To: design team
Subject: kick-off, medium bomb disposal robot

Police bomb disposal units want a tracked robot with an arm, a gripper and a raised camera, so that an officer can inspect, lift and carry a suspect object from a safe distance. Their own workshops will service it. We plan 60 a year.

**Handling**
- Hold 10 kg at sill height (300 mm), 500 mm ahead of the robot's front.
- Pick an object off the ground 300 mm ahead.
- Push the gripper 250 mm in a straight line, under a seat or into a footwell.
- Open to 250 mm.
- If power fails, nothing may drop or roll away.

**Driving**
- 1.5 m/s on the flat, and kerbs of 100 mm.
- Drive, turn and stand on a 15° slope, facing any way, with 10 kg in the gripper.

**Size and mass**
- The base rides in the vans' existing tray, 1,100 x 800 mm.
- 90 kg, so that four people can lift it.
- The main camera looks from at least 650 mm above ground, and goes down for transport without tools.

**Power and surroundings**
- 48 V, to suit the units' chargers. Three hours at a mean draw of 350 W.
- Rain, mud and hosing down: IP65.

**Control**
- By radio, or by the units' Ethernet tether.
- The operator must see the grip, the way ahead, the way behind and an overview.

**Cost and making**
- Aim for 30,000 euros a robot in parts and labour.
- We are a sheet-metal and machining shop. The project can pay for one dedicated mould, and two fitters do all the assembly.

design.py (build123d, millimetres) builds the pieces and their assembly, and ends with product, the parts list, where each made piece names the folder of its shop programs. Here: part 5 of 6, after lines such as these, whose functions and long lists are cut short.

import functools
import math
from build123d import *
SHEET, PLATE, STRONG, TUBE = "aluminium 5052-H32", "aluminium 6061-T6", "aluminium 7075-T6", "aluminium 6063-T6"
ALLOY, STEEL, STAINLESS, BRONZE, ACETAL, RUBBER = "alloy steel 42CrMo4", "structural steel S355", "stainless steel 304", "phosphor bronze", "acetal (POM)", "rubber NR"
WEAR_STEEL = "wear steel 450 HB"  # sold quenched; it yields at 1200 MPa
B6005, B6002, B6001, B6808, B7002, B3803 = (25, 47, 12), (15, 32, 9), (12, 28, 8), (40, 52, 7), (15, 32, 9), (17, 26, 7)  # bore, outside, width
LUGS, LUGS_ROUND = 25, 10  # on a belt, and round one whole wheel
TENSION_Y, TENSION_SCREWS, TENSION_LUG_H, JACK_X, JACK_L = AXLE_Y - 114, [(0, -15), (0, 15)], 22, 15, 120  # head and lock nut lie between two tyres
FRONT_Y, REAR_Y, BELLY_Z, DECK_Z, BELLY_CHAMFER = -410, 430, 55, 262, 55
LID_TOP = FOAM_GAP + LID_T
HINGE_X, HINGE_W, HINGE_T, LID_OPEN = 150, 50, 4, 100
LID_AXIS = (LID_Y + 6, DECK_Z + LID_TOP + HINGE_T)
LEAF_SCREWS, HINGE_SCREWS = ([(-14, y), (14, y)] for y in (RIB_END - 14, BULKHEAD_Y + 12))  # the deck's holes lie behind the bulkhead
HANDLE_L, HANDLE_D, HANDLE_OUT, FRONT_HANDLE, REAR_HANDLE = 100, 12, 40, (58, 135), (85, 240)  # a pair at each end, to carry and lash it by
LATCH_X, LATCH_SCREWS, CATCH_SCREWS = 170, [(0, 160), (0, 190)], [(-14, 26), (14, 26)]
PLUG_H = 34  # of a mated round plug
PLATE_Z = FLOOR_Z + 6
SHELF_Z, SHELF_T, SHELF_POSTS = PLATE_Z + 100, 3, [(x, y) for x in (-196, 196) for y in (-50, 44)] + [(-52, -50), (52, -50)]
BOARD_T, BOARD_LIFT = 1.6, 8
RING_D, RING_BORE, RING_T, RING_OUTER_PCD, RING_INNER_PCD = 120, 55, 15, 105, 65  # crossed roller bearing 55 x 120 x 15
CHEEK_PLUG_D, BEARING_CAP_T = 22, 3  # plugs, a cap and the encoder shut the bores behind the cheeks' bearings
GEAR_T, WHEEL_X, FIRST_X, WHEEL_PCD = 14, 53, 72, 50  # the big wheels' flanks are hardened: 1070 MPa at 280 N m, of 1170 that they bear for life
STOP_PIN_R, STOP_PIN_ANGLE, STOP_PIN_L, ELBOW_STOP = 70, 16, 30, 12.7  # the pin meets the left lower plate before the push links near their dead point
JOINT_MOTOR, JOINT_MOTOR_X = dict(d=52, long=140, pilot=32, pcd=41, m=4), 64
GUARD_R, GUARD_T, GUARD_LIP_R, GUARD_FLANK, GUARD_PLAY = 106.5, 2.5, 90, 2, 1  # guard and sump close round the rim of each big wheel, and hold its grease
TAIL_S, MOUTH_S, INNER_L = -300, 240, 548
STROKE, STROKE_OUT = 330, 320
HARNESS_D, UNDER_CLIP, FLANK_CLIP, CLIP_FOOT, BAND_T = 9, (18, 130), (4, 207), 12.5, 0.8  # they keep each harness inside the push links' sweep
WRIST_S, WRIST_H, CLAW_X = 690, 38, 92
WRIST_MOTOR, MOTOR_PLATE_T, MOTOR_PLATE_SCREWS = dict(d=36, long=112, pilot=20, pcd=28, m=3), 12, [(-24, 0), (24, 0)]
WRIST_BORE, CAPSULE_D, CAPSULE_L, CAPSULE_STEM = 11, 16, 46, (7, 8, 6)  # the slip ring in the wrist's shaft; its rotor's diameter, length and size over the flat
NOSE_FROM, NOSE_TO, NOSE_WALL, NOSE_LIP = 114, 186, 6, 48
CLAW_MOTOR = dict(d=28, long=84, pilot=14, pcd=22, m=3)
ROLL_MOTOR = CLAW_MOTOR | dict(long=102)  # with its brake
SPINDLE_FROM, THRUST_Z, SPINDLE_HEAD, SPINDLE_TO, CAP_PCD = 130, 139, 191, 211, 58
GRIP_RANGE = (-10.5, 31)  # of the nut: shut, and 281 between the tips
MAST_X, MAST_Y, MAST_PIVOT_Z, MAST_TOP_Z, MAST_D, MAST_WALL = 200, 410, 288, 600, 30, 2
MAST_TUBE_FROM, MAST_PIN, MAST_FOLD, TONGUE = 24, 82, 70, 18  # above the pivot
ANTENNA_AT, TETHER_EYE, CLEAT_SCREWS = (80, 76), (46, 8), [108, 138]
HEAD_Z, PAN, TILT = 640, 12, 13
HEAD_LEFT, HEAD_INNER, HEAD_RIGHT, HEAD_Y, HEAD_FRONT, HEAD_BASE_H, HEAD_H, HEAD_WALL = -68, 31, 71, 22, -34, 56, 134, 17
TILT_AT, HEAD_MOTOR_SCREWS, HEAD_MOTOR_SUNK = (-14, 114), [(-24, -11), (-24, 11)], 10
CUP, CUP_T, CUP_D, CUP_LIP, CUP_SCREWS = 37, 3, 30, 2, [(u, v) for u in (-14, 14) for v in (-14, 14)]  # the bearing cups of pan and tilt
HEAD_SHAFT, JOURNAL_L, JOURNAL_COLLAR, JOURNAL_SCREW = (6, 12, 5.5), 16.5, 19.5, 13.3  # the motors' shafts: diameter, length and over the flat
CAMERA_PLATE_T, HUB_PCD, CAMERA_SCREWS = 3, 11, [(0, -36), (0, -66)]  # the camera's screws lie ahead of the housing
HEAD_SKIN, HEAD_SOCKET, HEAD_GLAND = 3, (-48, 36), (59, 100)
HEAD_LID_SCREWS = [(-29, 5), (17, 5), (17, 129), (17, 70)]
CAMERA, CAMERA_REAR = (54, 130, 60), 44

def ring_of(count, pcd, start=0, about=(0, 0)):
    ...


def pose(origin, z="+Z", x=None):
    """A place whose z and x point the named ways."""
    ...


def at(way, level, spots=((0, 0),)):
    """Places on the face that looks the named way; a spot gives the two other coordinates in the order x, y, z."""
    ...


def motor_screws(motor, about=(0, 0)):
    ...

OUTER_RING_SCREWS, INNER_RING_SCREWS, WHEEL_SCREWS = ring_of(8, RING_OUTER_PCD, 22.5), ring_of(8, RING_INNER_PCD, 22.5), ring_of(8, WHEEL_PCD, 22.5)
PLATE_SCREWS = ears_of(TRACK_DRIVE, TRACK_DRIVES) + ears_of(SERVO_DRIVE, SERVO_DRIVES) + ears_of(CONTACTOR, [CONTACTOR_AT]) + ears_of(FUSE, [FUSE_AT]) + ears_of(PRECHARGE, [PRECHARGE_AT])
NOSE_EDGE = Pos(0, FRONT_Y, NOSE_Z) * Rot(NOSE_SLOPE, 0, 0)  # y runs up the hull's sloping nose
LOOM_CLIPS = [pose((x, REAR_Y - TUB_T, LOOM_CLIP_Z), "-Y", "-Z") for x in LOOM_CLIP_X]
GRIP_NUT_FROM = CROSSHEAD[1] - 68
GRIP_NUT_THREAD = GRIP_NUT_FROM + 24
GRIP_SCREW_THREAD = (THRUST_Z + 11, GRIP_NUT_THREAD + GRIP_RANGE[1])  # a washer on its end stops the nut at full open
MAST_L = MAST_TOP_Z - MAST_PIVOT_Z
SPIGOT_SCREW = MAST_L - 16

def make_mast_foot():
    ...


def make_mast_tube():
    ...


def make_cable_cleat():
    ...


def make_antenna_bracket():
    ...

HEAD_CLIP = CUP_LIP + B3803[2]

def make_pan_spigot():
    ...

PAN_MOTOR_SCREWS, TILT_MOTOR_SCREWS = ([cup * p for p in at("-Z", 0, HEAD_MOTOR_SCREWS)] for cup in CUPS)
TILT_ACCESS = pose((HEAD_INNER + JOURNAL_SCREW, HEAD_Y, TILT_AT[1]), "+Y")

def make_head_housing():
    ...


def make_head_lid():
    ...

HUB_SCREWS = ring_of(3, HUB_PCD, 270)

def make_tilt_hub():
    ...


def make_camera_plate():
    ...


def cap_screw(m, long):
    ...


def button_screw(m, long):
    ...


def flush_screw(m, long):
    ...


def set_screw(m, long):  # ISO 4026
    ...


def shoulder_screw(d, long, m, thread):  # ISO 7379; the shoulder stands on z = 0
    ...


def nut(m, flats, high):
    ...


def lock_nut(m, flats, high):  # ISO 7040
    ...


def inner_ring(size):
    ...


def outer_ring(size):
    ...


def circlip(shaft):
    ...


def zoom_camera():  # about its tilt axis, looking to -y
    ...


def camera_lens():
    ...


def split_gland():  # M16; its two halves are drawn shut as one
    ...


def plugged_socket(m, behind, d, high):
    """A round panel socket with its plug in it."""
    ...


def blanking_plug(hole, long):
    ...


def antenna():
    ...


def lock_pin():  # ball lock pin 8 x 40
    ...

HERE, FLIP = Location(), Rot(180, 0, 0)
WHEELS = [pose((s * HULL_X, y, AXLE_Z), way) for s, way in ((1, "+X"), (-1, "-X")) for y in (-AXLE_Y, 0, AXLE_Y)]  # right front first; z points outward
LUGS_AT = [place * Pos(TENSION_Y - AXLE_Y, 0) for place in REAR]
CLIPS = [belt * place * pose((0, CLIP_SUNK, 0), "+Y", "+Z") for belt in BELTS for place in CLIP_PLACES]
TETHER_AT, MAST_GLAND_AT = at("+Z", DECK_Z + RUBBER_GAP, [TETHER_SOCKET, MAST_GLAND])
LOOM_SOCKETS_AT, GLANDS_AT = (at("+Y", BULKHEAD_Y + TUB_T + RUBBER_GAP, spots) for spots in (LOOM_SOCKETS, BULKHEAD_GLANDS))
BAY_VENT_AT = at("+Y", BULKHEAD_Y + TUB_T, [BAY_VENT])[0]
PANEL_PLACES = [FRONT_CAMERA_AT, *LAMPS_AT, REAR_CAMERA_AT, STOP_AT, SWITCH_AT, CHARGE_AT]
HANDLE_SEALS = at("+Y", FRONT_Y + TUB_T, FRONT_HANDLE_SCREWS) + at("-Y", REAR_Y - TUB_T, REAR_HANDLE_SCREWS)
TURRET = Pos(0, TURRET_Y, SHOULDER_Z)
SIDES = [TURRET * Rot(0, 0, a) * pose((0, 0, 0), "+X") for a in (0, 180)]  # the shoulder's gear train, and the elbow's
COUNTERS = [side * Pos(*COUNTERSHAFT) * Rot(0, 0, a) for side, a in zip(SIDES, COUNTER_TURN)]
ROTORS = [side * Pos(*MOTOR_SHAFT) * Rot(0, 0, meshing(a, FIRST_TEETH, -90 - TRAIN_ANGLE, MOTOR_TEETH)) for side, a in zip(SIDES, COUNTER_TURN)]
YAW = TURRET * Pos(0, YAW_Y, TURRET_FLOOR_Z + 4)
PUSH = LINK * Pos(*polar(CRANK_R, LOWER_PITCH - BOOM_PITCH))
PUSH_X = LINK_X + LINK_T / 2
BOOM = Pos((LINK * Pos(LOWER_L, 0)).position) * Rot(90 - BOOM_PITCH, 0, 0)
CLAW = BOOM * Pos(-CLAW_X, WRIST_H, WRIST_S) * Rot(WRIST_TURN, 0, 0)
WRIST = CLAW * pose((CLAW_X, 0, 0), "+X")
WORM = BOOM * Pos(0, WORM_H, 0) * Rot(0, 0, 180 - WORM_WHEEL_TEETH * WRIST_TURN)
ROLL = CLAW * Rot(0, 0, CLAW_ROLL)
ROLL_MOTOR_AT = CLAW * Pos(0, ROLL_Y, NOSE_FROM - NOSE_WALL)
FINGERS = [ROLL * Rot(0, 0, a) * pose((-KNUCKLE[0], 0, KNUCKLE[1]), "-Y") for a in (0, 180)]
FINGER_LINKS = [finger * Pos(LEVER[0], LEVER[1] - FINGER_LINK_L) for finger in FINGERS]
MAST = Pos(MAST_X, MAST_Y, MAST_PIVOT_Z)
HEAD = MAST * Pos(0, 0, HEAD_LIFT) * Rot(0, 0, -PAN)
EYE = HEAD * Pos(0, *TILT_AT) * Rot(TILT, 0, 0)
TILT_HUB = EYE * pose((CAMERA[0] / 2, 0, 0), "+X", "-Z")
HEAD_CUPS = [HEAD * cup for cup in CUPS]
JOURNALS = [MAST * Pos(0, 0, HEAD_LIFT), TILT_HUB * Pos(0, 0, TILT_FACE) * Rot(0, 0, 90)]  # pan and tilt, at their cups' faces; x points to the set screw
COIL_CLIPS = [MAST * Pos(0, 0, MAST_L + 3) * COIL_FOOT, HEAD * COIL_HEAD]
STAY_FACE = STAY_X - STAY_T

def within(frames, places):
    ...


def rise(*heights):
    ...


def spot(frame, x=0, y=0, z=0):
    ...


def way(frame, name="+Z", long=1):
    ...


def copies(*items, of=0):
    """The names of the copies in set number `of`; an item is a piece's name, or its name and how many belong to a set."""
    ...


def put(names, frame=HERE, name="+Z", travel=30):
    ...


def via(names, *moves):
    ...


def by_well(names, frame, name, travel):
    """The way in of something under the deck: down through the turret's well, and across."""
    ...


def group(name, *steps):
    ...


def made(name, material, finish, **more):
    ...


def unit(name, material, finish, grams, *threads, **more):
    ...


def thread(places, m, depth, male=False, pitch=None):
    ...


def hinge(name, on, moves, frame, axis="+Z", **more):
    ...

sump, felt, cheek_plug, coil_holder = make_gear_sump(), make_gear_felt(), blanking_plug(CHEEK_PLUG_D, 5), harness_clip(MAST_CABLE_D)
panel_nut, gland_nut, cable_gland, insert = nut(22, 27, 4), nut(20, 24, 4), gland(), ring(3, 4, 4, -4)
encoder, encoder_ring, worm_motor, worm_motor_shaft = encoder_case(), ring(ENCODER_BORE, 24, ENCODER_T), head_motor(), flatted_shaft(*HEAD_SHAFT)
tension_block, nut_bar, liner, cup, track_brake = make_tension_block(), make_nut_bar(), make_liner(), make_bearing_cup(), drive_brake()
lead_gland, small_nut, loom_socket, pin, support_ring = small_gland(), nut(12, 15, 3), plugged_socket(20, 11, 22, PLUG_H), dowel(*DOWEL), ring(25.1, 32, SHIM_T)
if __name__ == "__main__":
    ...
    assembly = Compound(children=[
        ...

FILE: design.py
        MAST * pose((STAY_FACE, 0, MAST_PIN), "-X") * lock_pin(),  # Lock pin-1
        MAST * pose((-20, 0, 0), "+X") * shoulder_screw(8, 40, 6, 11),  # Mast pivot-1
        MAST * pose((-20, 0, 0), "-X") * lock_nut(6, 10, 5.2),  # Pivot nut-1
        MAST * make_mast_foot(),  # Mast foot-1
        MAST * make_mast_tube(),  # Mast tube-1
        MAST * make_cable_cleat(),  # Cable cleat-1
        *[MAST * p * cap_screw(3, 16) for p in at("+X", 21, [(0, z) for z in CLEAT_SCREWS])],  # Cleat screw
        MAST * Pos(0, 0, MAST_L) * make_antenna_bracket(),  # Antenna bracket-1
        MAST * Pos(*ANTENNA_AT, MAST_L + 3) * antenna(),  # Antenna-1
        MAST * Pos(*ANTENNA_AT, MAST_L - 4) * nut(16, 19, 4),  # Antenna nut-1
        MAST * pose((*TETHER_EYE, MAST_L), "-Z") * split_gland(),  # Tether gland-1
        MAST * Pos(*TETHER_EYE, MAST_L + 3) * nut(16, 20, 5),  # Tether nut-1
        *[p * coil_holder for p in COIL_CLIPS],  # Coil clip
        *[p * Pos(-CLIP_FOOT, 0, BAND_T) * button_screw(3, 5) for p in COIL_CLIPS],  # Coil screw
        COIL_CLIPS[1] * Pos(-CLIP_FOOT, 0) * insert,  # Coil insert-1
        MAST * make_pan_spigot(),  # Pan spigot-1
        MAST * pose((0, MAST_D / 2, SPIGOT_SCREW), "+Y") * button_screw(5, 12),  # Spigot screw-1
        HEAD * make_head_housing(),  # Head housing-1
        *[p * cup for p in HEAD_CUPS],  # Bearing cup
        *[p * insert for p in within(HEAD_CUPS, at("-Z", CUP_T, CUP_SCREWS))],  # Cup insert
        *[p * flush_screw(3, 8) for p in within(HEAD_CUPS, at("-Z", 0, CUP_SCREWS))],  # Cup screw
        *[p * Pos(0, 0, CUP_LIP) * outer_ring(B3803) for p in HEAD_CUPS],  # Head bearing outer
        *[p * Pos(0, 0, CUP_LIP) * inner_ring(B3803) for p in HEAD_CUPS],  # Head bearing inner
        *[p * Pos(0, 0, HEAD_CLIP + 0.05) * circlip(B3803[0]) for p in JOURNALS],  # Head circlip
        *[p * pose((B3803[0] / 2, 0, JOURNAL_SCREW), "+X") * set_screw(4, 6) for p in JOURNALS],  # Journal screw
        HEAD * TILT_ACCESS * blanking_plug(4.5, 5),  # Access plug-1
        HEAD * at("+Y", HEAD_Y, [HEAD_SOCKET])[0] * plugged_socket(16, 8, 18, PLUG_H),  # Head socket-1
        HEAD * at("+Y", HEAD_Y, [HEAD_GLAND])[0] * lead_gland,  # Head gland-1
        HEAD * at("+Y", HEAD_Y - HEAD_SKIN - 4, [HEAD_SOCKET])[0] * nut(16, 20, 4),  # Head socket nut-1
        HEAD * at("+Y", HEAD_Y - HEAD_SKIN - 3, [HEAD_GLAND])[0] * small_nut,  # Head gland nut-1
        *[p * Pos(0, 0, HEAD_WALL) * FLIP * worm_motor for p in HEAD_CUPS],  # Head motor
        *[p * Pos(0, 0, HEAD_WALL) * FLIP * worm_motor_shaft for p in JOURNALS],  # Head motor shaft
        *[HEAD * p * Pos(0, 0, -HEAD_MOTOR_SUNK) * cap_screw(3, 12) for p in PAN_MOTOR_SCREWS],  # Pan motor screw
        *[HEAD * p * Pos(0, 0, -HEAD_MOTOR_SUNK) * cap_screw(3, 12) for p in TILT_MOTOR_SCREWS],  # Tilt motor screw
        HEAD * pose((HEAD_RIGHT, 0, 0), "+X") * make_head_lid(),  # Head lid-1
        *[HEAD * p * insert for p in at("+X", HEAD_RIGHT, HEAD_LID_SCREWS)],  # Head insert
        *[HEAD * p * flush_screw(3, 8) for p in at("+X", HEAD_RIGHT + 3, HEAD_LID_SCREWS)],  # Head lid screw
        TILT_HUB * make_tilt_hub(),  # Tilt hub-1
        TILT_HUB * make_camera_plate(),  # Camera plate-1
        *[TILT_HUB * p * flush_screw(3, 8) for p in at("-Z", 0, HUB_SCREWS)],  # Tilt hub screw
        *[TILT_HUB * p * flush_screw(4, 8) for p in at("+Z", CAMERA_PLATE_T, CAMERA_SCREWS)],  # Camera screw
        EYE * zoom_camera(),  # Mast camera-1
        EYE * pose((0, CAMERA_REAR - CAMERA[1] + 6, 2), "-Y") * camera_lens(),  # Mast camera lens-1
    ])

    BLACK, DARK, BRIGHT, PRINTED = "#202126 paint", "blackened steel", "aluminium", "#202126 plastic"
    MAKES = {
        (SHEET, BLACK): ["Tub", "Side wall", "Deck", "Bulkhead", "Floor plate", "Turret base", "Hatch", "Lid", "Lid rib", "Cross rib", "Front top plate", "Rear top plate", "Bearing cap", "Claw cover", "Antenna bracket"],
        (SHEET, BRIGHT): ["Battery strap", "Shelf", "Camera plate"],
        (PLATE, BLACK): ["Bearing block", "Tension block", "Tension lug", "Turret floor", "Pinion case", "Cheek", "Gear bracket", "Trunnion plate", "Mirrored trunnion plate", "Collar", "Tail plug", "Wrist box", "Wrist cover", "Wrist face",
                         "Wrist cap", "Claw housing", "Nose", "Nose cap", "Mast bracket", "Mast foot", "Pan spigot", "Bearing cup"],
        (PLATE, BRIGHT): ["Rim half", "Hub", "Tie bar", "Head plug", "Motor plate", "Spindle spacer", "Tilt hub"],
        (STRONG, BLACK): ["Lower plate", "Crank", "Palm plate", "Finger"],
        (STRONG, BRIGHT): ["Spindle"],
        (TUBE, BLACK): ["Outer tube", "Mast tube"],
        (TUBE, "#202126 anodised"): ["Inner tube"],
        (ALLOY, DARK): ["Drive axle", "Idler axle", "Turret gear", "Yaw pinion", "Motor pinion", "First gear", "Countershaft", "Shoulder shaft", "Crank pin", "Worm", "Wrist shaft", "Roll gear", "Roll pinion"],
        (ALLOY, BLACK): ["Main wheel", "Elbow wheel"],
        (WEAR_STEEL, BLACK): ["Guide clip"],
        (STEEL, BLACK): ["Push link"],
        (STAINLESS, "stainless steel"): ["Nut bar", "Link sleeve", "Finger link", "Mast stay"],
        (ACETAL, "black plastic"): ["Liner", "Slider", "Link spacer"],
        ("PA12", PRINTED): ["Gear cover", "Gear guard", "Gear sump", "Gear skirt", "Motor hood", "Lead tube", "Camera hood", "Slip ring holder", "Cable cleat", "Head housing", "Head lid"],
        (RUBBER, "black rubber"): ["Track belt", "Finger pad"],
        ("rubber NBR", "black rubber"): ["Wiper"],
        ("felt", "black felt"): ["Felt ring", "Gear felt"],
        ("FR4", "green plastic"): ["Control board", "Bridge board"],
    }
    BLACK_SCREWS = {
        "ISO4762 M3x6": ["Module screw"], "ISO4762 M3x12": ["Pan motor screw", "Tilt motor screw", "Holder screw", "Guard screw"], "ISO4762 M3x16": ["Roll gear screw", "Cleat screw"], "ISO4762 M3x20": ["Cap screw", "Sump screw"],
        "ISO4762 M4x8": ["Drive screw"], "ISO4762 M4x12": ["Hood screw"], "ISO4762 M4x45": ["Nose screw"],
        "ISO4762 M5x8": ["Strap screw"], "ISO4762 M5x12": ["Stay screw"], "ISO4762 M5x16": ["Outer ring screw", "Inner ring screw", "Mast screw"], "ISO4762 M5x20": ["Motor plate screw"], "ISO4762 M5x30": ["Case screw"], "ISO4762 M5x55": ["Plug screw"],
        "ISO4762 M6x16": ["Handle screw"], "ISO4762 M6x20": ["Lug screw", "Wheel screw"], "ISO4762 M8x16": ["Block screw"], f"ISO4017 M8x{JACK_L}": ["Jack screw"], "ISO4762 M8x90": ["Track motor screw"],
        "ISO4026 M4x6": ["Journal screw"], "ISO4026 M6x6": ["Crank screw"], "ISO4026 M6x8": ["Liner screw"],
        "ISO7380 M3x4": ["Clip screw", "Loom clip screw"], "ISO7380 M3x5": ["Chain screw", "Coil screw"], "ISO7380 M3x6": ["Board screw", "Chain end screw", "Bearing cap screw"], "ISO7380 M3x8": ["Claw cover screw"], "ISO7380 M3x10": ["Encoder screw"],
        "ISO7380 M4x8": ["Catch screw", "Leaf screw", "Shelf screw", "Hatch screw", "Stop screw"], "ISO7380 M4x10": ["Latch screw", "Skirt screw"], "ISO7380 M5x10": ["Collar screw"],
        "ISO7380 M5x12": ["Top screw", "Spigot screw"], "ISO7380 M5x16": ["Palm screw"], "ISO7380 M6x25": ["Base screw"], "ISO7380 M8x20": ["Link screw"],
        "ISO10642 M3x8": ["Head lid screw", "Tilt hub screw", "Cup screw"], "ISO10642 M3x10": ["Slider screw", "Nose cap screw"], "ISO10642 M3x12": ["Roll motor screw"],
        "ISO10642 M3x16": ["Wrist motor screw", "Grip motor screw"], "ISO10642 M4x8": ["Camera screw"], "ISO10642 M4x10": ["Thrust screw"],
        "ISO10642 M4x12": ["Turret motor screw", "Arm motor screw", "Head screw", "Wrist cover screw"], "ISO10642 M5x10": ["Rim clamp screw", "Hinge screw"], "ISO10642 M5x16": ["Flange screw"],
        "ISO10642 M6x20": ["Tie screw"], "ISO10642 M6x25": ["Cheek screw"], "ISO10642 M6x30": ["Bracket screw"],
    }
    STANDARD = {
        "ISO4762 M8x20": ["End screw", "Rim screw"], "ISO4032 M8": ["Jack nut"], "ISO7040 M8": ["Knuckle nut"], "ISO7040 M6": ["Pivot nut"], "CLINCH M4": ["Hatch nut"],
        "ISO4017 M8x25": ["Tension bolt"], "ISO7089 M8": ["Tension washer"], "ISO10642 M4x10": ["Face screw"], "ISO4762 M3x35": ["Camera hood screw"],
        "ISO2338 4x10": ["Case dowel", "Wrist dowel", "Nose dowel"], "ISO2338 6x16": ["Cheek dowel"], "ISO2338 12x30": ["Stop pin"],
        "INSERT M3x4": ["Hood insert", "Head insert", "Cup insert", "Coil insert", "Guard insert", "Sump insert"], "ISO2338 6x22": ["Finger pin"], "ISO2338 8x50": ["Head pin"], "ISO2338 8x60": ["Tail pin"],
        "BEARING 6005": [f"{name} bearing {part}" for name in ("Wheel", "Shoulder", "Wrist") for part in ("outer", "inner")],  # these three sizes are bought sealed, 2RS
        "BEARING 6002": ["Counter bearing outer", "Counter bearing inner"], "BEARING 6001": ["Pinion bearing outer", "Pinion bearing inner"],
    }
    ON_PANEL = thread([HERE], 22, 14, True, 1.5)
    TRACK_UNIT = "brushless right-angle gear motor 48 V 750 W, 23:1, with encoder and 24 V spring brake"
    JOINT_UNIT = "brushless planetary gear motor 52 mm, 48 V 100 W, IP65, with multi-turn encoder and 24 V spring brake"
    TURRET_UNIT, ARM_UNIT = JOINT_UNIT + ", 230:1", JOINT_UNIT + ", 150:1"
    COUNTED = "multi-turn absolute encoder, BiSS-C on RS-422, 5 V"  # no axis needs homing
    WRIST_UNIT, ROLL_UNIT = f"planetary gear motor 36 mm, 24 V 60 W, 51:1, with {COUNTED} and 12 V spring brake", f"planetary gear motor 28 mm, 24 V 20 W, 264:1, with {COUNTED} and 12 V spring brake of 0.03 N m"
    GRIP_UNIT, HEAD_UNIT = f"planetary gear motor 28 mm, 24 V 20 W, 35:1, with {COUNTED}", f"self-locking worm gear motor 46 x 32, 24 V 3 W, 10 rpm, 1 N m, with {COUNTED}"
    ACTUATOR_UNIT = f"in-line linear actuator 24 V 60 W, 1500 N, stroke {STROKE}, self-locking, IP66, with end switches and {COUNTED}"
    ENCODER_UNIT, SLIP_UNIT, CAMERA_UNIT = "absolute hollow-shaft encoder 50 x 16, 12 V, CAN, IP67", "capsule slip ring 18 mm, 12 x 2 A", "zoom camera 12 V 5 W, IP66"
    CAPSULE_UNIT = f"capsule slip ring {CAPSULE_D} x {CAPSULE_L}, 30 x 2 A, gold contacts"
    TURRET_RING, WORM_BEARING = "bolted crossed roller bearing 55 x 120 x 15, sealed both sides, static 29.5 kN", "angular contact ball bearing 7002, 15 x 32 x 9, sealed"
    ROLL_BEARING, THRUST_BEARING = "ball bearing 6808 2RS, 40 x 52 x 7", "thrust ball bearing 51100 with cage"
    HEAD_BEARING, HINGE_UNIT = "double-row angular contact ball bearing 3803 2RS, 17 x 26 x 7", f"offset lid hinge {HINGE_W} wide, with a stop at {LID_OPEN} degrees, stainless"
    motor_holes = lambda motor: thread(at("+Z", 0, motor_screws(motor)), motor["m"], 2.5 * motor["m"])
    UNITS = {
        ("Lid gasket",): unit("cut EPDM sponge gasket, 3 thick, self-adhesive", "foam", "black foam", 20),
        ("Battery pad",): unit("EPDM sponge tape 50 x 3, 200 long, self-adhesive", "foam", "black foam", 5),
        ("Panel seal",): unit("flat rubber seal 22 x 28 x 1.25", "rubber EPDM", "black rubber", 0.4),
        ("Gland seal",): unit("flat rubber seal 20 x 24 x 1.25", "rubber EPDM", "black rubber", 0.2),
        ("Latch seal", "Catch seal", "Leaf seal"): unit("bonded seal M4, 4.5 x 7 x 1, nitrile", STAINLESS, "steel", 0.15),
        ("Handle seal",): unit("bonded seal M6, 6.7 x 11 x 1, nitrile", STAINLESS, "steel", 0.4),
        ("Carry handle",): unit(f"bow handle {HANDLE_L} x {HANDLE_D}, tapped M6, 1000 N", STAINLESS, BLACK, 140, thread(at("-Z", 0, [(-HANDLE_L / 2, 0), (HANDLE_L / 2, 0)]), 6, 15)),
        ("Hinge",): unit(HINGE_UNIT, STAINLESS, BLACK, 85),
        ("Hinge leaf",): unit(HINGE_UNIT, STAINLESS, BLACK, 85, thread(at("+Z", LID_AXIS[1], LEAF_SCREWS), 4, HINGE_T)),
        ("Drain valve",): unit("push-in duckbill drain valve for a hole of 10", "rubber EPDM", "black rubber", 0.8),
        ("Belt ply",): unit("endless rubberised aramid fabric ply 80 x 1.5, 200 N a mm", "fabric", "black fabric", 300),
        ("Latch",): unit("toggle latch with wire bail, 28 x 90, stainless", STAINLESS, "stainless steel", 95, thread(at("+Y", FRONT_Y, LATCH_SCREWS), 4, 8)),
        ("Latch bail",): unit("toggle latch with wire bail, 28 x 90, stainless", "stainless spring steel 301", "stainless steel", 5, flexible=True),
        ("Catch",): unit("corner catch plate for toggle latch, stainless", STAINLESS, "stainless steel", 60, thread(within(NOSE_EDGE, at("-Z", LID_TOP, CATCH_SCREWS)), 4, 4)),
        ("Drive camera",): unit("flush-mount camera M22, 12 V 1 W, IP67", PLATE, BLACK, 40, ON_PANEL),
        ("Lamp",): unit("LED lamp M22, 12 V 3 W, IP67", PLATE, "clear", 35, ON_PANEL),
        ("Stop button",): unit("emergency stop button 22 mm, 40 mm head, twist release, 2 NC, IP65 front and back", "PA6", "red plastic", 60, ON_PANEL),
        ("Main switch",): unit("key switch 22 mm, 60 V 3 A, IP65 front and back", "PA6", "black plastic", 70, ON_PANEL),
        ("Charge socket",): unit("circular socket M22 with cap, 3 pins, 60 V 10 A, IP67", "PA6", "black plastic", 30, ON_PANEL),
        ("Tether socket",): unit("circular socket M22 with plug, Ethernet, IP67", "PA6", "black plastic", 30, ON_PANEL),
        ("Panel nut",): unit("panel nut M22 x 1.5", "brass C360", "nickel", 8, thread(rise(4), 22, 4, pitch=1.5)),
        ("Gland",): unit("cable gland M20 x 1.5 with multi-hole insert, IP68", "PA6", "black plastic", 12, thread([HERE], 20, 11, True, 1.5)),
        ("Gland nut",): unit("gland lock nut M20 x 1.5", "PA6", "black plastic", 2, thread(rise(4), 20, 4, pitch=1.5)),
        ("Loom socket",): unit("keyed circular socket M20 x 1.5 with its plug, power and signal contacts, IP67", "PA6", "black plastic", 28, thread([HERE], 20, 11, True, 1.5)),
        ("Head socket",): unit("keyed circular socket M16 x 1.5 with its plug and O-ring, 24 pins, IP67", "PA6", "black plastic", 16, thread([HERE], 16, 8, True)),
        ("Actuator gland", "Wrist gland", "Head gland"): unit("cable gland M12 x 1.5 with O-ring, for cables of 3 to 6.5, IP68", "PA6", "black plastic", 3, thread([HERE], 12, 8, True)),
        ("Tether gland",): unit("split cable gland M16 x 1.5 for a ready-made cable of 4, with strain relief", "PA6", "black plastic", 7, thread([HERE], 16, 9, True)),
        ("Tether nut",): unit("split gland lock nut M16 x 1.5", "PA6", "black plastic", 1, thread(rise(5), 16, 5)),
        ("Claw vent",): unit("screw-in membrane vent M8 with O-ring, IP67", "PA6", "light grey plastic", 3, thread([HERE], 8, 6, True)),
        ("Bay vent",): unit("screw-in membrane vent M12 x 1.5 with O-ring, IP67", "PA6", "black plastic", 5, thread([HERE], 12, 10, True)),
        ("Hood nut", "Head gland nut", "Bay vent nut"): unit("gland lock nut M12 x 1.5", "PA6", "black plastic", 0.5, thread(rise(3), 12, 3)),
        ("Head socket nut",): unit("gland lock nut M16 x 1.5", "PA6", "black plastic", 1, thread(rise(4), 16, 4)),
        ("Hood seal",): unit("split sealing insert 28 x 14 for two cables of 9, IP66", "rubber EPDM", "black rubber", 3),
        ("Grip plug",): unit("rubber blanking plug for a hole of 12.5", "rubber EPDM", "black rubber", 0.8),
        ("Cheek plug",): unit(f"rubber blanking plug for a hole of {CHEEK_PLUG_D}", "rubber EPDM", "black rubber", 2.5),
        ("Access plug",): unit("rubber blanking plug for a hole of 4.5", "rubber EPDM", "black rubber", 0.2),
        ("Grip wiper",): unit("rod wiper 18 x 24 x 4", "rubber NBR", "black rubber", 1),
        ("Harness clip", "Loom clip"): unit("cable clip for 9, band 10 wide, one M3 hole", "stainless spring steel 301", DARK, 2.5),
        ("Coil clip",): unit("cable clip for 7, band 10 wide, one M3 hole", "stainless spring steel 301", DARK, 2),
        ("Stop washer",): unit("large washer ISO 7093 M4, 4.3 x 12 x 1", STAINLESS, "steel", 0.8),
        ("Battery",): unit("lithium battery pack 48 V 25 Ah, 60 A, with protection board on CAN, thermistor and two handles", "ABS", "#27406b plastic", 8500),
        ("Track controller",): unit("brushless motor controller 48 V, 20 A, 40 A peak, CAN, with safe torque off and 24 V brake output", PLATE, BLACK, 330),

        ("Joint controller",): unit("brushless motor controller 48 V, 5 A, 10 A peak, CAN, with safe torque off and 24 V brake output", PLATE, BLACK, 110),
        ("Contactor",): unit("DC contactor 60 V 100 A with mirror contact, coil 12 V 4 W", "PA6", "black plastic", 190),
        ("Precharge",): unit("precharge module 60 V: 10 ohm pulse resistor and relay, coil 12 V 1 W", "PA6", "black plastic", 55),
        ("Fuse",): unit("fuse block 58 V with negative bar, and fuses of 60, 10 and 3 A", "PA6", "black plastic", 60),
        ("Motor converter",): unit("isolated DC-DC converter 48 V to 24 V, 12 A, with remote on/off, 0.2 W when off", PLATE, BRIGHT, 140),
        ("Control converter",): unit("isolated DC-DC converter 48 V to 12 V, 8 A", PLATE, BRIGHT, 140),
        ("Radio",): unit("video and data radio 12 V 10 W, four camera inputs, Ethernet and serial ports", PLATE, BRIGHT, 160),
        ("Shelf post",): unit("hexagon standoff M4 x 100, male-female", PLATE, BRIGHT, 11, thread([HERE], 4, 5, True), thread(rise(SHELF_Z - PLATE_Z), 4, 10)),
        ("Board post",): unit("hexagon standoff M3 x 8, male-female", "brass C360", "nickel", 2, thread([HERE], 3, 6, True), thread(rise(BOARD_LIFT), 3, BOARD_LIFT - 1.5)),
        ("Wheel seal", "Wrist seal"): unit("shaft seal DIN 3760 AS 30 x 42 x 7", "rubber NBR", "black rubber", 9),
        ("Axle circlip", "Wrist circlip"): unit("shaft circlip DIN 471 25 x 1.2, groove 23.9 x 1.3", "spring steel", DARK, 2, flexible=True),
        ("Crank circlip",): unit("shaft circlip DIN 471 14 x 1, groove 13.4 x 1.1", "spring steel", DARK, 0.6, flexible=True),
        ("Head circlip",): unit("shaft circlip DIN 471 17 x 1, groove 16.2 x 1.1", "spring steel", DARK, 0.8, flexible=True),
        ("Hub key", "Drive key"): unit("parallel key DIN6885 A 8 x 7 x 25, steel C45", "steel C45", "steel", 10),
        ("Shoulder key",): unit("parallel key DIN6885 A 8 x 7 x 18, steel C45", "steel C45", "steel", 7),
        ("Wrist key",): unit("parallel key DIN6885 A 8 x 7 x 32, steel C45", "steel C45", "steel", 13),
        ("Counter key",): unit("parallel key DIN6885 A 6 x 6 x 14, steel C45", "steel C45", "steel", 3),
        ("End washer",): unit("shaft end washer 8.4 x 32 x 3", STAINLESS, "stainless steel", 18),
        ("Tyre",): unit("pneumatic tyre 4.10/3.50-4 with inner tube, 265 x 88, 135 kg", "rubber", "black rubber", 1040),
        ("Rivet",): unit("blind rivet 4.8 x 14, large flange, zinc steel, grip 8 to 10", "mild steel S235", "zinc steel", 3, set=True),
        ("Track motor",): unit(TRACK_UNIT, PLATE, BLACK, 3900),
        ("Track motor brake",): unit(TRACK_UNIT, PLATE, BLACK, 600),
        ("Track motor output",): unit(TRACK_UNIT, "steel C45", "steel", 400),
        ("Turret bearing outer",): unit(TURRET_RING, "bearing steel 100Cr6", "steel", 620),
        ("Turret bearing inner",): unit(TURRET_RING, "bearing steel 100Cr6", "steel", 380, thread(at("+Z", RING_T, ring_of(8, RING_INNER_PCD)), 5, RING_T)),
        ("Turret motor",): unit(TURRET_UNIT, "steel C45", BLACK, 1300, motor_holes(JOINT_MOTOR)),
        ("Turret motor shaft",): unit(TURRET_UNIT, "steel C45", "steel", 30),
        ("Arm motor",): unit(ARM_UNIT, "steel C45", BLACK, 1300, motor_holes(JOINT_MOTOR)),
        ("Arm motor shaft",): unit(ARM_UNIT, "steel C45", "steel", 30),
        ("Counter bush",): unit("wrapped composite bush 12 x 14 x 8", BRONZE, "bronze", 3),
        ("Link bush",): unit("wrapped composite bush 14 x 16 x 8", BRONZE, "bronze", 3),
        ("Yaw bush",): unit("wrapped composite bush 12 x 14 x 6", BRONZE, "bronze", 2),
        ("Roll bush",): unit("wrapped composite bush 12 x 14 x 4", BRONZE, "bronze", 1.5),
        ("Sleeve bush",): unit("plain polymer bush 28 x 32 x 8, static 80 MPa", "PA6-GF30", "dark grey plastic", 2),
        ("Worm shim",): unit("shim ring DIN 988 22 x 30 x 0.5", "spring steel", "steel", 1.3),
        ("Wheel bush", "Crank bush"): unit("flanged composite bush 25 x 28 x 11.5, flange 35", BRONZE, "bronze", 15),
        ("Elbow bush",): unit("flanged composite bush 12 x 14 x 15, flange 20", BRONZE, "bronze", 6),
        ("Finger bush",): unit("flanged composite bush 10 x 12 x 12, flange 18", BRONZE, "bronze", 4),
        ("Shim", "Wrist shim"): unit("support ring DIN 988 25 x 32 x 2", "spring steel", "steel", 5),
        ("Shoulder encoder", "Wrist encoder"): unit(ENCODER_UNIT, PLATE, BLACK, 28),
        ("Shoulder encoder ring", "Wrist encoder ring"): unit(ENCODER_UNIT, STAINLESS, "steel", 12),
        ("Elbow pin",): unit("shoulder screw 12 x 30, M10, ISO 7379, 12.9", ALLOY, "steel", 50, thread([HERE], 10, 16, True)),
        ("Knuckle pin",): unit("shoulder screw 10 x 40, M8, ISO 7379, 12.9", ALLOY, DARK, 38, thread([HERE], 8, 13, True)),
        ("Mast pivot",): unit("shoulder screw 8 x 40, M6, ISO 7379, 12.9", ALLOY, "steel", 23, thread([HERE], 6, 11, True)),
        ("Actuator",): unit(ACTUATOR_UNIT, PLATE, BRIGHT, 950),
        ("Actuator rod",): unit(ACTUATOR_UNIT, STAINLESS, "stainless steel", 350),
        ("Cable chain",): unit("one-piece cable chain 20 x 36, bend radius 40, with end brackets", "TPE", "black plastic", 260),
        ("Worm bearing outer",): unit(WORM_BEARING, "bearing steel 100Cr6", "steel", 20),
        ("Worm bearing inner",): unit(WORM_BEARING, "bearing steel 100Cr6", "steel", 10),
        ("Worm wheel",): unit("throated worm wheel, module 2, 30 teeth, one start right hand, CuSn12Ni, bored 25 with keyway", BRONZE, "bronze", 480),
        ("Wrist motor",): unit(WRIST_UNIT, "steel C45", "steel", 520, motor_holes(WRIST_MOTOR)),
        ("Wrist motor shaft",): unit(WRIST_UNIT, "steel C45", "steel", 8),
        ("Roll motor",): unit(ROLL_UNIT, "steel C45", "steel", 270, motor_holes(ROLL_MOTOR)),
        ("Roll motor shaft",): unit(ROLL_UNIT, "steel C45", "steel", 6),
        ("Grip motor",): unit(GRIP_UNIT, "steel C45", "steel", 200, motor_holes(CLAW_MOTOR)),
        ("Grip motor shaft",): unit(GRIP_UNIT, "steel C45", "steel", 5),
        ("Roll bearing outer",): unit(ROLL_BEARING, "bearing steel 100Cr6", "steel", 21),
        ("Roll bearing inner",): unit(ROLL_BEARING, "bearing steel 100Cr6", "steel", 12),
        ("Thrust bearing",): unit(THRUST_BEARING, "bearing steel 100Cr6", "steel", 12),
        ("Thrust bearing race",): unit(THRUST_BEARING, "bearing steel 100Cr6", "steel", 7),
        ("Slip ring",): unit(SLIP_UNIT, "PA6", "black plastic", 10),
        ("Slip ring rotor",): unit(SLIP_UNIT, "PA6", "black plastic", 4),
        ("Wrist slip ring",): unit(CAPSULE_UNIT, "PA6", "black plastic", 18),
        ("Wrist slip ring rotor",): unit(CAPSULE_UNIT, "PA6", "black plastic", 2),
        ("Claw camera",): unit("bullet camera 20 x 30, 12 V 1 W, IP67", PLATE, BLACK, 25),
        ("Harness grommet",): unit("rubber grommet 11 x 16 x 4", "rubber", "black rubber", 1.5),
        ("Camera grommet",): unit("rubber grommet 3 x 6 x 3", "rubber", "black rubber", 0.3),
        ("Lock pin",): unit("ball lock pin 8 x 40", STAINLESS, "stainless steel", 35),
        ("Antenna",): unit("whip antenna 420 long with spring base, N-type bulkhead", STAINLESS, "stainless steel", 110, thread([HERE], 16, 11, True, 1)),
        ("Antenna nut",): unit("bulkhead nut M16 x 1", "brass C360", "nickel", 4, thread(rise(4), 16, 4, pitch=1)),
        ("Head motor",): unit(HEAD_UNIT, "zinc", "steel", 150, thread(at("+Z", 0, HEAD_MOTOR_SCREWS), 3, 7)),
        ("Head motor shaft",): unit(HEAD_UNIT, "steel C45", "steel", 4),
        ("Head bearing outer",): unit(HEAD_BEARING, "bearing steel 100Cr6", "steel", 7),
        ("Head bearing inner",): unit(HEAD_BEARING, "bearing steel 100Cr6", "steel", 4),
        ("Mast camera",): unit(CAMERA_UNIT, PLATE, "#e4e4de paint", 430, thread(at("+X", CAMERA[0] / 2, [(v, -u) for u, v in CAMERA_SCREWS]), 4, 6)),
        ("Mast camera lens",): unit(CAMERA_UNIT, "glass", "black plastic", 15),
    }
    PIECES = {name: entry for (material, finish), names in MAKES.items() for piece in names for name, entry in made(piece, material, finish).items()}
    for name in ("Wheel spacer", "Shoulder spacer", "Wrist spacer"):
        PIECES |= made(name, STAINLESS, "stainless steel", folder="spacer")
    PIECES |= made("Grip screw", ALLOY, DARK, threads=thread(rise(GRIP_SCREW_THREAD[1]), 10, GRIP_SCREW_THREAD[1] - GRIP_SCREW_THREAD[0], True))
    PIECES |= made("Grip nut", BRONZE, "bronze", threads=thread(rise(GRIP_NUT_THREAD), 10, GRIP_NUT_THREAD - GRIP_NUT_FROM))
    PIECES |= {name: {"bought": size, "finish": DARK} for size, names in BLACK_SCREWS.items() for name in names}
    PIECES |= {name: {"bought": size} for size, names in STANDARD.items() for name in names}
    PIECES |= {name: entry for names, entry in UNITS.items() for name in names}

    WHEEL_NAMES = [f"{side} {end} wheel" for side in ("right", "left") for end in ("front", "middle", "rear")]
    AXLES = ["Drive axle-1", "Idler axle-1", "Idler axle-2", "Drive axle-2", "Idler axle-3", "Idler axle-4"]
    BLOCKS = ["Bearing block-1", "Bearing block-2", "Tension block-1", "Bearing block-3", "Bearing block-4", "Tension block-2"]
    BIG_WHEELS = copies("Main wheel", "Elbow wheel")
    TRAINS = ["shoulder", "elbow"]
    HAND = ["first", "second"]
    ON_JOURNAL = ["Head bearing inner", "Head circlip", "Journal screw", "Head motor shaft"]

    BODIES = {
        "hull": ["Tub-1"],
        **{name: [AXLES[k], *copies(("Wheel bearing inner", 2), ("Wheel spacer", 2), "Axle circlip", "Hub key", "Hub", "End washer", "End screw", ("Rim half", 2), ("Rim clamp screw", 2), "Tyre", ("Rim screw", 4), of=k),
                  *([] if k % 3 else copies("Drive key", "Track motor output", of=k // 3))] for k, name in enumerate(WHEEL_NAMES)},
        "turret": copies("Turret floor", "Turret bearing inner", ("Inner ring screw", 8), "Turret motor", ("Turret motor screw", 4), ("Cheek", 2), ("Cheek screw", 8), ("Shoulder bearing outer", 2), ("Counter bearing outer", 2),
                         ("Gear bracket", 2), ("Gear cover", 2), ("Bracket screw", 6), ("Counter bush", 2), ("Arm motor", 2), ("Arm motor screw", 8), "Front top plate", "Rear top plate", ("Top screw", 8), ("Harness grommet", 2), ("Gear guard", 2), ("Guard screw", 4),
                         ("Gear sump", 2), ("Gear felt", 8), ("Guard insert", 4), ("Sump insert", 4), ("Sump screw", 4), ("Cheek plug", 4), "Bearing cap", ("Bearing cap screw", 2),
                         "Shoulder encoder", ("Encoder screw", 2), ("Cheek dowel", 4), ("Pinion bearing outer", 2), "Pinion case", ("Case dowel", 2), ("Case screw", 2), "Yaw bush", "Gear skirt", ("Skirt screw", 4)),
        "turret rotor": copies("Turret motor shaft", "Yaw pinion"),
        **{f"{name} countershaft": copies("Countershaft", "Counter key", "First gear", "Counter bearing inner", of=k) for k, name in enumerate(TRAINS)},
        **{f"{name} rotor": copies("Arm motor shaft", "Motor pinion", "Pinion bearing inner", of=k) for k, name in enumerate(TRAINS)},
        "lower link": copies("Shoulder shaft", ("Shoulder key", 2), ("Lower plate", 2), ("Shim", 2), "Shoulder spacer", ("Shoulder bearing inner", 2), "Main wheel", ("Wheel screw", len(WHEEL_SCREWS)), "Wheel bush", ("Elbow bush", 2), "Shoulder encoder ring"),
        "crank": copies("Crank", ("Crank bush", 2), "Crank pin", "Crank screw", "Crank circlip", "Link spacer", "Elbow wheel", "Stop pin") + copies("Shoulder spacer", "Wheel bush", of=1),
        **{f"{side} push link": copies("Push link", "Link bush", "Sleeve bush", of=k) for k, side in enumerate(("right", "left"))},
        "boom": copies("Outer tube", "Trunnion plate", "Mirrored trunnion plate", "Tie bar", ("Tie screw", 2), ("Elbow pin", 2), ("Link sleeve", 2), ("Link screw", 2), "Collar", ("Liner", 2), ("Collar screw", 4), "Tail plug", "Tail pin",
                       "Actuator", "Actuator gland", ("Chain screw", 2), ("Liner screw", 4), "Wiper", ("Harness clip", 4), ("Clip screw", 4)),
        "extension": copies("Inner tube", "Actuator rod", "Slider", ("Slider screw", 4), "Head plug", "Head pin", ("Head screw", 2), ("Plug screw", 4), "Wrist box", "Wrist cover", ("Wrist cover screw", 6), "Wrist face", ("Face screw", 4),
                            ("Worm bearing outer", 2), "Worm shim", "Motor plate", "Wrist motor", ("Wrist motor screw", 4), ("Motor plate screw", 2), "Motor hood", ("Hood screw", 2), ("Hood insert", 2), "Cable chain", ("Chain end screw", 2),
                            ("Wrist bearing outer", 2), "Wrist seal", "Wrist encoder", "Wrist cap", ("Cap screw", 2), ("Wrist dowel", 2), ("Thrust screw", 2), "Hood seal", ("Wrist gland", 2), "Hood nut",
                            "Lead tube", "Wrist slip ring rotor"),
        "worm": copies("Worm", ("Worm bearing inner", 2), "Wrist motor shaft"),
        "claw": copies("Claw housing", "Wrist shaft", "Wrist slip ring", "Worm wheel", "Wrist key", "Wrist spacer", "Wrist shim", ("Wrist bearing inner", 2), "Wrist circlip", "Wrist encoder ring", ("Flange screw", 6), "Claw cover", ("Claw cover screw", 4),
                       "Camera grommet", "Camera hood", "Claw camera", ("Camera hood screw", 2), "Slip ring holder", ("Holder screw", 2), "Slip ring", "Roll motor", ("Roll motor screw", 4), "Nose", ("Nose screw", 4),
                       ("Roll bearing outer", 2), "Spindle spacer", "Nose cap", ("Nose cap screw", 4), ("Nose dowel", 2), ("Roll bush", 2), "Claw vent"),
        "roll rotor": copies("Roll motor shaft", "Roll pinion"),
        "palm": copies("Spindle", ("Roll bearing inner", 2), "Roll gear", ("Roll gear screw", 4), "Grip motor", ("Grip motor screw", 4), "Slip ring rotor", "Thrust bearing race", ("Palm plate", 2), ("Palm screw", 4),
                       ("Knuckle pin", 2), ("Knuckle nut", 2), "Grip wiper"),
        "grip screw": copies("Grip screw", "Grip motor shaft", "Thrust bearing", "Stop washer", "Stop screw"),
        "grip nut": copies("Grip nut", "Grip plug"),
        **{f"{name} finger": copies("Finger", ("Finger bush", 2), ("Finger pad", 3), of=k) for k, name in enumerate(HAND)},
        **{f"{name} finger link": copies(("Finger link", 2), ("Finger pin", 2), of=k) for k, name in enumerate(HAND)},
        "lock pin": copies("Lock pin"),
        "mast": copies("Mast tube", "Mast foot", "Cable cleat", ("Cleat screw", 2), "Antenna bracket", "Antenna", "Antenna nut", "Tether gland", "Tether nut", "Coil clip", "Coil screw", "Pan spigot", "Spigot screw", *ON_JOURNAL),
        "head": copies("Head housing", ("Bearing cup", 2), ("Cup insert", 8), ("Cup screw", 8), ("Head bearing outer", 2), ("Head motor", 2), ("Pan motor screw", 2), ("Tilt motor screw", 2), "Head lid", ("Head insert", 4),
                       ("Head lid screw", 4), "Access plug", "Head socket", "Head gland", "Head socket nut", "Head gland nut", "Coil insert") + copies("Coil clip", "Coil screw", of=1),
        "camera": copies("Mast camera", "Mast camera lens", "Tilt hub", "Camera plate", ("Tilt hub screw", 3), ("Camera screw", 2)) + copies(*ON_JOURNAL, of=1),
    }

    def each(kind, firsts, seconds):
        """Joins the first copies to the second ones, as many to each."""
        return [[name, seconds[k * len(seconds) // len(firsts)], kind] for k, name in enumerate(firsts)]

    # Every screw goes in with medium thread locker, which also seals the threads that lead into the dry bay.
    # The covers of wrist, claw and head, the bearing cap and the seams of the gear cases are bedded in sealant that peels off; it is not listed as a join
    JOINS = [
        *each("weld", copies(("Side wall", 2), "Deck", "Bulkhead", "Floor plate", "Turret base"), ["Tub-1"]), *each("weld", copies(("Side wall", 2), "Bulkhead"), ["Deck-1"]),
        *each("weld", copies(("Side wall", 2)), ["Bulkhead-1"]), *each("weld", copies(("Side wall", 2)), ["Turret base-1"]), *each("weld", copies(("Lid rib", 2), "Cross rib"), ["Lid-1"]),
        *each("weld", copies("Trunnion plate", "Mirrored trunnion plate"), ["Outer tube-1"]), *each("weld", copies("Mast foot", "Antenna bracket"), ["Mast tube-1"]),
        *each("overmould", copies(("Track belt", 2)), copies(("Belt ply", 2))),
        *each("stake", copies(("Rivet", 4 * LUGS)), copies(("Guide clip", 2 * LUGS))),  # each blind rivet draws the belt onto its clip; only the clip is named

        ["Lid gasket-1", "Lid-1", "glue"], ["Battery pad-1", "Battery strap-1", "glue"], ["Felt ring-1", "Deck-1", "glue"], *each("glue", copies(("Finger pad", 6)), copies(("Finger", 2))),
        ["Claw camera-1", "Camera hood-1", "glue"], ["Slip ring-1", "Slip ring holder-1", "glue"], ["Slip ring rotor-1", "Grip motor-1", "glue"], ["Wrist slip ring-1", "Wrist shaft-1", "glue"],
        *each("glue", copies(("Gear felt", 8)), [name for k in range(2) for name in copies("Gear guard", "Gear sump", of=k)]),
        *each("glue", copies(("Bearing block", 4)), copies(("Side wall", 2))),  # flange sealant where they open into the dry bay
        # Retaining compound; under each wheel seal it shuts the way along the axle
        *each("glue", copies(("Wheel spacer", 12))[1::2], AXLES), ["Crank pin-1", "Elbow wheel-1", "glue"],
        *each("glue", copies("Shoulder encoder ring", "Wrist encoder ring"), copies("Shoulder shaft", "Wrist shaft")),
        *each("glue", copies(("Motor pinion", 2), "Yaw pinion"), copies(("Arm motor shaft", 2), "Turret motor shaft")),  # keyed as well
        # These rings slide on, so no press force passes the gearhead; retaining compound of medium strength keeps them from creeping, and lets the cheek come off again
        *each("glue", copies(("Pinion bearing inner", 2)), copies(("Arm motor shaft", 2))),

        *each("press", copies(("Wheel bearing outer", 12)), BLOCKS), *each("press", copies(("Wheel seal", 6)), BLOCKS), *each("press", copies(("Head bearing outer", 2)), copies(("Bearing cup", 2))),
        *each("press", copies(("Shoulder bearing outer", 2)), copies(("Cheek", 2))), *each("press", copies(("Counter bearing outer", 2)), copies(("Cheek", 2))),
        *each("press", copies(("Pinion bearing outer", 2)), copies(("Cheek", 2))), ["Stop pin-1", "Elbow wheel-1", "press"], ["Grip wiper-1", "Spindle-1", "press"],
        *each("press", copies(("Cheek dowel", 4), ("Case dowel", 2)), ["Turret floor-1"]), *each("press", copies(("Wrist dowel", 2)), ["Wrist box-1"]), *each("press", copies(("Nose dowel", 2)), ["Claw housing-1"]),
        ["Grip plug-1", "Grip nut-1", "press"], ["Access plug-1", "Head housing-1", "press"], ["Hood seal-1", "Motor hood-1", "press"], *each("press", copies(("Cheek plug", 4)), copies(("Cheek", 2))),
        *each("press", copies(("Worm bearing outer", 2), "Wrist seal") + ["Wrist bearing outer-2"], ["Wrist box-1"]), ["Wrist bearing outer-1", "Wrist cover-1", "press"],
        *each("press", copies(("First gear", 2)), copies(("Countershaft", 2))), ["Head pin-1", "Head plug-1", "press"], ["Tail pin-1", "Tail plug-1", "press"],
        *[[pin, link, "press"] for k in range(2) for pin in copies(("Finger pin", 2), of=k) for link in copies(("Finger link", 2), of=k)],
        *each("press", copies(("Hatch nut", 4)), ["Tub-1"]), *each("press", copies(("Rim half", 12)), copies(("Tyre", 6))),  # the beads are drawn tight on their seats
        # Bushes are sold oversize for a reamed seat, and are drawn as fitted
        *each("press", copies(("Counter bush", 2)), copies(("Gear bracket", 2))), *each("press", copies(("Wheel bush", 2)), BIG_WHEELS), *each("press", copies(("Crank bush", 2)), ["Crank-1"]),
        *each("press", copies(("Link bush", 2)), copies(("Push link", 2))), *each("press", copies(("Sleeve bush", 2)), copies(("Push link", 2))), *each("press", copies(("Elbow bush", 2)), copies(("Lower plate", 2))),
        *each("press", copies(("Finger bush", 4)), copies(("Finger", 2))),
        ["Yaw bush-1", "Pinion case-1", "press"], *each("press", copies(("Roll bush", 2)), copies("Claw housing", "Nose")),
        # These rings and the keyed roll pinion are a light push fit at the nominal size; shoulders, spacers, caps and circlips hold them endwise
        *each("press", copies(("Wheel bearing inner", 12)), AXLES), *each("press", copies(("Shoulder bearing inner", 2)), ["Shoulder shaft-1"]), *each("press", copies(("Counter bearing inner", 2)), copies(("Countershaft", 2))),
        *each("press", copies(("Worm bearing inner", 2)), ["Worm-1"]), *each("press", copies(("Wrist bearing inner", 2)), ["Wrist shaft-1"]),
        *each("press", copies(("Roll bearing outer", 2)), ["Nose-1"]), *each("press", copies(("Roll bearing inner", 2)), ["Spindle-1"]), ["Thrust bearing-1", "Grip screw-1", "press"],
        *each("press", copies(("Head bearing inner", 2)), copies("Pan spigot", "Tilt hub")),
        ["Roll pinion-1", "Roll motor shaft-1", "press"],
        # The knurled inserts are melted in
        *each("press", copies(("Hood insert", 2)), ["Motor hood-1"]), *each("press", copies(("Head insert", 4), ("Cup insert", 8), "Coil insert"), ["Head housing-1"]),
        *each("press", copies(("Guard insert", 4)), copies(("Gear sump", 2))), *each("press", copies(("Sump insert", 4)), copies(("Gear sump", 2))),
    ]

    # Latches, hinged lid, stop button and key switch are drawn shut and at rest, with no joints of their own
    JOINTS = [
        *[hinge(name, "hull", name, Pos(place.position), "+X") for name, place in zip(WHEEL_NAMES, WHEELS)],
        hinge("turret", "hull", "turret", TURRET, range=[-90, 90]),
        hinge("turret rotor", "turret", "turret rotor", YAW),
        # Each axis has its whole range, but not in every pose of the others. All are read by absolute encoders, and the controller holds these interlocks:
        #   the boom's tail stays 10 over turret and deck: the boom rises to 29 degrees with the link as drawn, and to 47 with the link upright; past shoulder +25 the elbow folds as the link rises
        #   between turret -15 and -70 the tail stays within 175 of the turret's axis (shoulder +15 or less at the boom's pitch as drawn), clear of tether, mast cable and mast
        #   behind the rear axle the telescope is drawn in, so that the tool stays within 700 of that axle; with 10 kg the robot then stands on a slope of 17 degrees
        #   boom, claw and push links stay off hull, tracks and mast; the elbow halts at +12, short of its stop
        hinge("shoulder", "turret", "lower link", TURRET, "-X", range=[-30, 125]),
        hinge("elbow", "lower link", "boom", BOOM, "-X", range=[-138, ELBOW_STOP]),
        hinge("crank", "turret", "crank", TURRET, "-X"),
        *[hinge(f"{side} push link", "crank", f"{side} push link", PUSH * Pos(0, 0, s * PUSH_X), "-Z") for side, s in (("right", 1), ("left", -1))],
        *[hinge(f"{name} countershaft", "turret", f"{name} countershaft", Pos(spot(place, z=FIRST_X)), "-X") for name, place in zip(TRAINS, COUNTERS)],
        *[hinge(f"{name} rotor", "turret", f"{name} rotor", Pos(spot(place, z=FIRST_X)), "-X") for name, place in zip(TRAINS, ROTORS)],
        {"name": "telescope", "type": "slide", "on": "boom", "moves": "extension", "at": spot(BOOM, z=MOUTH_S), "axis": way(BOOM), "range": [-STROKE_OUT, STROKE - STROKE_OUT]},
        hinge("wrist", "extension", "claw", WRIST, "-Z", range=[-60, 210]),
        hinge("worm", "extension", "worm", WORM * Pos(0, 0, WRIST_S)),
        hinge("wrist roll", "claw", "palm", CLAW * Pos(0, 0, NOSE_TO)),
        hinge("roll rotor", "claw", "roll rotor", ROLL_MOTOR_AT),
        {"name": "grip", "type": "slide", "on": "palm", "moves": "grip nut", "at": spot(ROLL, z=SPINDLE_HEAD), "axis": way(ROLL), "range": list(GRIP_RANGE)},
        hinge("grip screw", "palm", "grip screw", ROLL * Pos(0, 0, THRUST_Z)),
        *[hinge(f"{name} finger", "palm", f"{name} finger", place) for name, place in zip(HAND, FINGERS)],
        *[hinge(f"{name} finger link", "grip nut", f"{name} finger link", place) for name, place in zip(HAND, FINGER_LINKS)],
        {"name": "lock pin", "type": "slide", "on": "hull", "moves": "lock pin", "at": spot(MAST, STAY_FACE, 0, MAST_PIN), "axis": [-1, 0, 0], "range": [0, 50], "loose": True},
        hinge("mast fold", "hull", "mast", MAST, "+X", range=[0, MAST_FOLD], holds_by=["Lock pin-1", "Mast foot-1"]),
        hinge("pan", "mast", "head", HEAD, range=[PAN - 175, PAN + 175]),
        hinge("tilt", "head", "camera", TILT_HUB, "-Z", range=[TILT - 50, TILT + 90]),
    ]

    def fixing_steps(side, end):
        """What holds the front, middle or rear block on the hull."""
        place = WHEELS[3 * side + end]
        return [[put(copies("Track motor", "Track motor output", "Track motor brake", of=side), place, "-Z", 62), put(copies(("Track motor screw", 4), of=side), place, "-Z", 95)],
                [put(copies(("Block screw", 4), of=side), place, "-Z")],
                [by_well(copies(("Nut bar", 2), of=side), place, "-Z", 30), put(copies(("Tension washer", 4), of=side), place), put(copies(("Tension bolt", 4), of=side), place)]][end]

    def wheel_steps(k):
        """One axle with its block, and its wheel, built aside."""
        place, (inside, outside) = WHEELS[k], (copies("Wheel bearing outer", "Wheel bearing inner", of=2 * k + n) for n in range(2))
        between, under_seal = copies(("Wheel spacer", 2), of=k)
        return [group(f"axle {k + 1}", put([BLOCKS[k]]), put(outside, place, "-Z", 45), put([between], place, "-Z"), put(inside, place, "-Z"), put(copies("Wheel seal", of=k), place),
                      put([AXLES[k]], place, "-Z", 90), put(copies("Axle circlip", of=k), place, "-Z", 70), put([under_seal], place, travel=45), put(copies("Hub key", of=k), place, "+X"),
                      *([] if k % 3 else [put(copies("Drive key", of=k // 3), place, "+X")]),
                      put(copies("Hub", of=k), place, travel=35), put(copies("End washer", of=k), place), put(copies("End screw", of=k), place)),
                put([f"@axle {k + 1}"], place, travel=70), *fixing_steps(*divmod(k, 3)),
                group(f"wheel {k + 1}", put(copies("Tyre", of=k)), put([f"Rim half-{2 * k + 1}"], place, "-Z", 50), put([f"Rim half-{2 * k + 2}"], place, travel=50),
                      put([f"Rim clamp screw-{2 * k + 1}"], place, "-Z", 50), put([f"Rim clamp screw-{2 * k + 2}"], place, travel=50))]

    def track_steps(k):
        """The three wheels are laid between the guides of the loose belt and go onto their hubs with it; the rear axle stands forward in its slots until then."""
        clips, wheels = range(k * LUGS, (k + 1) * LUGS), [f"@wheel {3 * k + n + 1}" for n in range(3)]
        return [group(f"track {k + 1}", put(copies("Belt ply", of=k)), put(copies("Track belt", of=k)), *[step for n in clips for step in (put(copies("Guide clip", of=n), CLIPS[n], "-Z", 10), put(copies(("Rivet", 2), of=n), CLIPS[n], travel=15))],
                      *[put([wheel], WHEELS[3 * k], travel=120) for wheel in wheels]),
                put([f"@track {k + 1}"], WHEELS[3 * k], travel=120), put(copies(("Rim screw", 12), of=k), WHEELS[3 * k], travel=45)]

    def train_steps(k):
        """One cheek with its motor and gear train, built aside."""
        side = SIDES[k]
        return group(f"{TRAINS[k]} train", put(copies("Gear bracket", of=k)), put(copies("Counter bush", of=k), side), put(copies("Arm motor", "Arm motor shaft", of=k), side, "-Z", 50),
                     put(copies(("Arm motor screw", 4), of=k), side), put(copies("Countershaft", of=k), side, travel=50), put(copies("Gear cover", of=k), side), put(copies("Motor pinion", of=k), side),
                     put(copies("Counter key", of=k), COUNTERS[k], "+X", 8), put(copies("First gear", of=k), side),
                     group(f"cheek {k + 1}", put(copies("Cheek", of=k)), put(copies("Shoulder bearing outer", "Shoulder bearing inner", of=k), side, "-Z"), put(copies("Counter bearing outer", "Counter bearing inner", of=k), side, "-Z"),
                           put(copies("Pinion bearing outer", "Pinion bearing inner", of=k), side, "-Z")),
                     put([f"@cheek {k + 1}"], side), put(copies(("Bracket screw", 3), of=k), side, travel=35), put(copies(("Cheek plug", 2), of=k), side))

    def case_steps(k):
        """One guard and one sump, each with its two felts, built aside."""
        side = SIDES[k]
        felts = lambda first, out: [via(copies("Gear felt", of=first + n), way(side, lift, 3), way(side, out, GUARD_R)) for n, lift in enumerate(("+Z", "-Z"))]
        return [group(f"guard {k + 1}", put(copies("Gear guard", of=k)), *felts(4 * k, "-Y")),
                group(f"sump {k + 1}", put(copies("Gear sump", of=k)), put(copies(("Guard insert", 2), of=k)), put(copies(("Sump insert", 2), of=k), side), *felts(4 * k + 2, "+Y"))]

    def from_both(name, count, frame, axis="Z", travel=30):
        """Two sets of copies that come from opposite sides."""
        return [put(copies((name, count), of=k), frame, sign + axis, travel) for k, sign in enumerate("+-")]

    ORDER = [
        put("Tub"), put(("Hatch nut", 4), HERE, "-Y"), put(copies("Floor plate", "Turret base"), travel=220), put("Bulkhead", travel=220), put("Deck"), *from_both("Side wall", 1, HERE, "X"),
        *from_both("Carry handle", 2, FLIP, "Y"), *[via((name, 4), (0, 120, 0), (0, 0, DECK_Z)) for name in ("Handle seal", "Handle screw")],
        *[by_well(copies(name, of=k), HANDLE_SEALS[k], "+Z", 18) for k in range(4, 8) for name in ("Handle seal", "Handle screw")], put(("Drain valve", 4), HERE, "-Z"),
        *[step for sockets, glands in ((("Gland seal", 3), copies(("Gland seal", 5))[3:]), (("Loom socket", 3), copies(("Gland", 2))))
          for step in (via(sockets, (0, 14, 0), (0, 0, 20), (0, 30, 0), (0, 0, DECK_Z)), *[by_well([name], place, "+Z", 40) for name, place in zip(glands, GLANDS_AT)])], put(("Gland nut", 5), HERE, "-Y", 60),
        by_well("Bay vent", BAY_VENT_AT, "+Z", 40), put("Bay vent nut", HERE, "-Y", 60),
        put(["Gland seal-6", "Panel seal-8"]), put(["Gland-3", "Tether socket-1"]), by_well(["Gland nut-6"], MAST_GLAND_AT, "-Z", 30), by_well(["Panel nut-8"], TETHER_AT, "-Z", 30),
        put(("Panel seal", 3), HERE, "-Y"), put(copies("Drive camera", ("Lamp", 2), ("Latch", 2), ("Latch bail", 2)), HERE, "-Y"), put(copies(("Panel nut", 3), ("Latch seal", 4)), HERE, "+Y"), put(("Latch screw", 4), HERE, "+Y"),
        put(copies(("Panel seal", 7))[3:], HERE, "+Y"), put(["Drive camera-2", *copies("Stop button", "Main switch", "Charge socket")], HERE, "+Y", 50),
        *[by_well(copies("Panel nut", of=k), place, "-Z", 55) for k, place in enumerate(PANEL_PLACES[3:], 3)],
        *[by_well(copies(name, of=k), place, "+Z", 18) for k, place in enumerate(LOOM_CLIPS) for name in ("Loom clip", "Loom clip screw")],
        put(("Tension lug", 1), HERE, "+X"), put(["Tension lug-2"], HERE, "-X"), *[by_well(copies(("Lug screw", 2), of=k), place, "-Z", 30) for k, place in enumerate(LUGS_AT)],
        *wheel_steps(2), *wheel_steps(5), put(("Jack nut", 2), HERE, "-Y"), put(("Jack screw", 2), HERE, "-Y", JACK_L),
        *[step for k in (0, 1, 3, 4) for step in wheel_steps(k)], *track_steps(0), *track_steps(1),

        via(("Joint controller", 3), (0, 0, 20), (0, -40, 0), (0, 0, 200)), put(copies(("Track controller", 2), "Contactor", "Fuse", "Precharge"), travel=210), put(("Drive screw", len(PLATE_SCREWS))), put(("Shelf post", 6), travel=210),
        group("electronics", put("Shelf"), put(copies("Motor converter", "Control converter", "Radio", ("Board post", 16))), put(("Module screw", 6)), put(copies("Control board", ("Bridge board", 3))), put(("Board screw", 16))),
        via(["@electronics"], (0, 0, 2), (0, -8, 0), (0, 0, 46), (0, -30, 0), (0, 0, 80)), put(("Shelf screw", 6), travel=110),
        put("Battery", travel=220), group("strap", put("Battery strap"), put("Battery pad", HERE, "-Z")), put(["@strap"], travel=220), put(("Strap screw", 4), travel=210),
        group("lid", put("Lid"), put(("Lid rib", 2), HERE, "-Z"), put("Cross rib", HERE, "-Z"), put("Lid gasket", HERE, "-Z"), put(("Catch", 2), NOSE_EDGE), put(("Catch seal", 4), NOSE_EDGE, "-Z"), put(("Catch screw", 4), NOSE_EDGE, "-Z"),
              put(copies(("Hinge", 2), ("Hinge leaf", 2))), put(("Leaf seal", 4), HERE, "-Z"), put(("Leaf screw", 4), HERE, "-Z")),
        via(["@lid"], (0, 0, 30), (0, -500, 0)), put(("Hinge screw", 4)),

        group("turret floor", put("Turret floor"), put(copies("Turret motor", "Turret motor shaft"), travel=40), put(("Turret motor screw", 4), HERE, "-Z"), put("Yaw pinion", HERE, "-Z"),
              put(("Cheek dowel", 4)), put(("Case dowel", 2), HERE, "-Z")),
        group("pinion case", put("Pinion case"), put("Yaw bush", HERE, "-Z")),
